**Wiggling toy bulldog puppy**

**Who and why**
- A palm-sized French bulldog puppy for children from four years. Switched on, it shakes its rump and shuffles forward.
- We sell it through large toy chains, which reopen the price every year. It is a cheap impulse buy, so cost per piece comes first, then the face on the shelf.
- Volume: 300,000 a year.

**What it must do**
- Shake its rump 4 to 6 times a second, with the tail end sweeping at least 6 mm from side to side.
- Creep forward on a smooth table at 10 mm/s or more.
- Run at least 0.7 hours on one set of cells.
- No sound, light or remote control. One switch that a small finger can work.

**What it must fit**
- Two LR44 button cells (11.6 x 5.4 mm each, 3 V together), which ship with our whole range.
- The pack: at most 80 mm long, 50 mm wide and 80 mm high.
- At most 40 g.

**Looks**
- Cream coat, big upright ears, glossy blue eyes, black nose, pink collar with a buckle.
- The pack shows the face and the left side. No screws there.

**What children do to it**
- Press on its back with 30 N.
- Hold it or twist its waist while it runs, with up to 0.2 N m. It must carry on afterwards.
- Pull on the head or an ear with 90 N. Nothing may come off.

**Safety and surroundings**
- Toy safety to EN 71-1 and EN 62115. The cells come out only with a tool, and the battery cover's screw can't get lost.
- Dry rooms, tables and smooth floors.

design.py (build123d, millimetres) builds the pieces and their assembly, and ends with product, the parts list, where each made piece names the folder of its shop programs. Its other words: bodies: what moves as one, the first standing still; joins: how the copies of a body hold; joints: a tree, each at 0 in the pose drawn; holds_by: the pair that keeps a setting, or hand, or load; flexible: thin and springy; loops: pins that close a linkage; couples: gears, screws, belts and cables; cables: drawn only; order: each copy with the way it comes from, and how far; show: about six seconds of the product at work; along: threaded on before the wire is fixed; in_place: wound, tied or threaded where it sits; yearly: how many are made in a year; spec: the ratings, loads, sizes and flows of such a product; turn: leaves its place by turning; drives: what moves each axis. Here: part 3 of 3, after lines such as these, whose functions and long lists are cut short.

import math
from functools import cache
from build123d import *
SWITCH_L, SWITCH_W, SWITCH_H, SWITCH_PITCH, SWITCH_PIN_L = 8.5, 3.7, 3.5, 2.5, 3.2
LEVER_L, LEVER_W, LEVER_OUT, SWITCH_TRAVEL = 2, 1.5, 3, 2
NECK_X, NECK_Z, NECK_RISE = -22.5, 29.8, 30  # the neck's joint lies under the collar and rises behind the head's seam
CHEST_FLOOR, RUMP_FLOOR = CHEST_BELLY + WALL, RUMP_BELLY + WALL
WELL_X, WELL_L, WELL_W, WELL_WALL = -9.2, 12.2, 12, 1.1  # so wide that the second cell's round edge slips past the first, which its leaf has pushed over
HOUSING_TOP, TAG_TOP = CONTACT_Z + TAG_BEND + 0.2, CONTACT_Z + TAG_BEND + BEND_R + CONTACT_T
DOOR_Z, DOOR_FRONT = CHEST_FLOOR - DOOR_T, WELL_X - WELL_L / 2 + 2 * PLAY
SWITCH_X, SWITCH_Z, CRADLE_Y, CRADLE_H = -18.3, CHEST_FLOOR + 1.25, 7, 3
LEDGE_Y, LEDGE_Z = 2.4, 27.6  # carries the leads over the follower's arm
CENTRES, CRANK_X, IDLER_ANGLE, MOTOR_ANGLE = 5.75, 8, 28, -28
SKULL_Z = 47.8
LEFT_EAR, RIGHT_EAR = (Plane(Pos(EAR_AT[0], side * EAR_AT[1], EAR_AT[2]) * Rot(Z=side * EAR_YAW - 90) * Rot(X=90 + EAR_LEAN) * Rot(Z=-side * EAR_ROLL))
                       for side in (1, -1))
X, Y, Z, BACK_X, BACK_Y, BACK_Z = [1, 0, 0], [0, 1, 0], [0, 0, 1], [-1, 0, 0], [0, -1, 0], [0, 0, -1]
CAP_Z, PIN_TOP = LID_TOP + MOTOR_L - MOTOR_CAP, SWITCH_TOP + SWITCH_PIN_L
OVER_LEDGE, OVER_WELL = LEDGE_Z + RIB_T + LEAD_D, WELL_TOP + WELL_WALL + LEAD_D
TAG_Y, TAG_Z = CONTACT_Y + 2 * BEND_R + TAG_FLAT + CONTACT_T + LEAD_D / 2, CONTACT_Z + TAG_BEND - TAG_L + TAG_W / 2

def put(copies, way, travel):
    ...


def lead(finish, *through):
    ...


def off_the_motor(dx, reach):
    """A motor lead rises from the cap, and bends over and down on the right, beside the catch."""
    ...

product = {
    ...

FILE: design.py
    # 0.06 mN m at 10,000 rpm, through 33.5 to 1 at 65%: 1.3 mN m at 300 rpm, 5 swings a second. Walking asks 2 mN m at the waist, 0.7 at the crank.
    # The crank sets the waist's range. A hand that holds or twists the body opens the drive spring, and meets the stops 2 degrees beyond that range.
    "drives": [{"joint": "crank", "by": ["Motor can-1", "Motor shaft-1"], "rated": 0.0013, "peak": 0.0035, "speed": 1800}],
    # One rail: 3 V from two LR44 cells in series, 50 mA running and 110 mA stalled. No board, driver or sensor; the slide switch is the stop.
    # The cells' own resistance keeps a short to about 0.5 A, so there is no fuse.
    # Plus contact (left) -> red lead -> switch's middle pin; its right pin -> red lead -> motor; motor -> blue lead -> minus contact (right).
    # The leads are soldered, and all stay on the front link, so none flexes at the waist.
    "cables": [
        lead("red rubber", ((WELL_X, -TAG_Y, TAG_Z), BACK_X), ((WELL_X - 5.5, -TAG_Y, TAG_Z), BACK_X), ((SWITCH_X, -4.5, PIN_TOP + 1.8), (-0.1, 1, 0.2)),
             ((SWITCH_X, -2, PIN_TOP + 2), Y), ((SWITCH_X, 0, PIN_TOP), BACK_Z)),
        lead("red rubber", *off_the_motor(-1.4, 4), ((CRANK_X, 2.6, OVER_LEDGE + 0.4), (-1, 0.15, -0.1)), ((0, LEDGE_Y + 0.8, OVER_LEDGE), BACK_X),
             ((WELL_X + 3, SWITCH_PITCH, OVER_WELL), BACK_X), ((WELL_X - 4, SWITCH_PITCH, OVER_WELL), BACK_X), ((SWITCH_X, SWITCH_PITCH, PIN_TOP), BACK_Z)),
        lead("blue rubber", *off_the_motor(1.4, 4.6), ((CRANK_X + 2, 3.6, OVER_LEDGE + 0.4), (-1, 0.2, -0.1)), ((0, LEDGE_Y + 2, OVER_LEDGE), (-1, 0.2, 0)),
             ((WELL_X + 4.5, TAG_Y - 0.4, HOUSING_TOP + 1), (-0.6, 0.3, -1)), ((WELL_X, TAG_Y, TAG_Z), BACK_X)),
    ],

    "order": [
        {"group": "motor", "steps": [{"put": ["Motor can-1", "Motor shaft-1"]}, put("Pinion-1", BACK_Z, 5)]},
        # The gearbox is built on its upturned lid: the pins are pressed home first, and each gear is dropped into mesh in sight
        {"group": "gearbox", "steps": [{"put": ["Gear lid-1"]}, put(["Gear pin-1", "Gear pin-2"], BACK_Z, 9), put("@motor", Z, 17), put("Compound gear-1", BACK_Z, 6),
                                       put("Compound gear-2", BACK_Z, 5), put("Crank gear-1", BACK_Z, 4), put("Gear case-1", BACK_Z, 9), put("Gearbox screw-1", Z, 22)]},
        {"put": ["Chest panel-1"]},
        put(["Contact-1", "Contact-2"], Z, 13),
        put("Pull ribbon-1", BACK_Z, 28),
        put("Door nut-1", Z, 13),
        put("Switch knob-1", Z, 18),
        put(["Switch body-1", "Switch lever-1"], Z, 17),
        put("@gearbox", Z, 15),
        put(["Gearbox screw-2", "Gearbox screw-3"], Z, 18),
        put("Follower-1", Z, 22),
        put("Waist pin-1", Z, 16),
        {"group": "face", "steps": [{"put": ["Face-1"]}, put(["Eye-1", "Eye-2", "Nose-1"], BACK_X, 12)]},
        {"group": "head", "steps": [{"put": ["Head back-1"]}, put("Ear left-1", LEFT_EAR.y_dir, 18), put("Ear right-1", RIGHT_EAR.y_dir, 18), put("@face", BACK_X, 9)]},
        {"group": "left chest", "steps": [{"put": ["Chest left-1"]}, put("Sole-1", Y, 17)]},
        put("@left chest", BACK_Y, 14),
        put("@head", Y, 26),
        {"group": "right chest", "steps": [{"put": ["Chest right-1"]}, put("Sole-2", BACK_Y, 17)]},
        put("@right chest", Y, 17),
        put(["Body screw-1", "Body screw-2"], Y, 24),
        {"group": "left rump", "steps": [{"put": ["Rump left-1"]}, put("Sole-3", Y, 17)]},
        {"group": "belly", "steps": [{"put": ["Rump panel-1"]}, put("Drive spring-1", Z, 4)]},
        put("@belly", BACK_Z, 17),  # the left shell then slides over its wings and holds it
        put("@left rump", BACK_Y, 21),
        {"group": "right rump", "steps": [{"put": ["Rump right-1"]}, put("Sole-4", BACK_Y, 17)]},
        put("@right rump", Y, 21),
        put(["Body screw-3", "Body screw-4"], Y, 24),
        {"put": ["Collar-1"], "in_place": "opened"},  # laid round the neck from the front, and its lugs pressed in
        put("Cell-1", BACK_Z, 28),
        put("Cell-2", BACK_Z, 28),
        # The door swings shut with its screw hanging in it, and the screw is driven last
        {"group": "door", "steps": [{"put": ["Battery door-1"]}, put("Door screw-1", BACK_Z, 7), put("Retaining washer-1", BACK_X, 5)]},
        {"put": ["@door"], "turn": {"at": [DOOR_FRONT, 0, CHEST_FLOOR], "axis": Y, "angle": 17}, "path": [[1.2, 0, 0], [0, 0, -16]]},
    ],
    "show": [
        {"move": {"switch": SWITCH_TRAVEL}, "seconds": 0.6},
        {"move": {"crank": 2160}, "seconds": 5, "steady": True},
        {"move": {"switch": 0}, "seconds": 0.4},
    ],
    # Loads: a child's hand on the back, a twist of the waist, and the pull on head and ears, for which the chest is clamped and not the paws
    "spec": {"size": [72, 43, 70], "grams": 32, "volts": 3, "watts": 0.15, "run_hours": 0.7,
             "work": [{"drive": "crank", "by": "motor", "out": "waist", "travel": 21, "newtons": 3.5, "rated": 1.3}],
             "loads": [{"on": "Rump left-1", "newtons": 30, "way": BACK_Z}, {"joint": "waist", "newton_metres": 0.2},
                       {"on": "Face-1", "newtons": 90, "way": Z, "at": [NECK_X, 0, SKULL_Z]}, {"on": "Ear left-1", "newtons": 90, "way": list(LEFT_EAR.y_dir)}]},
}
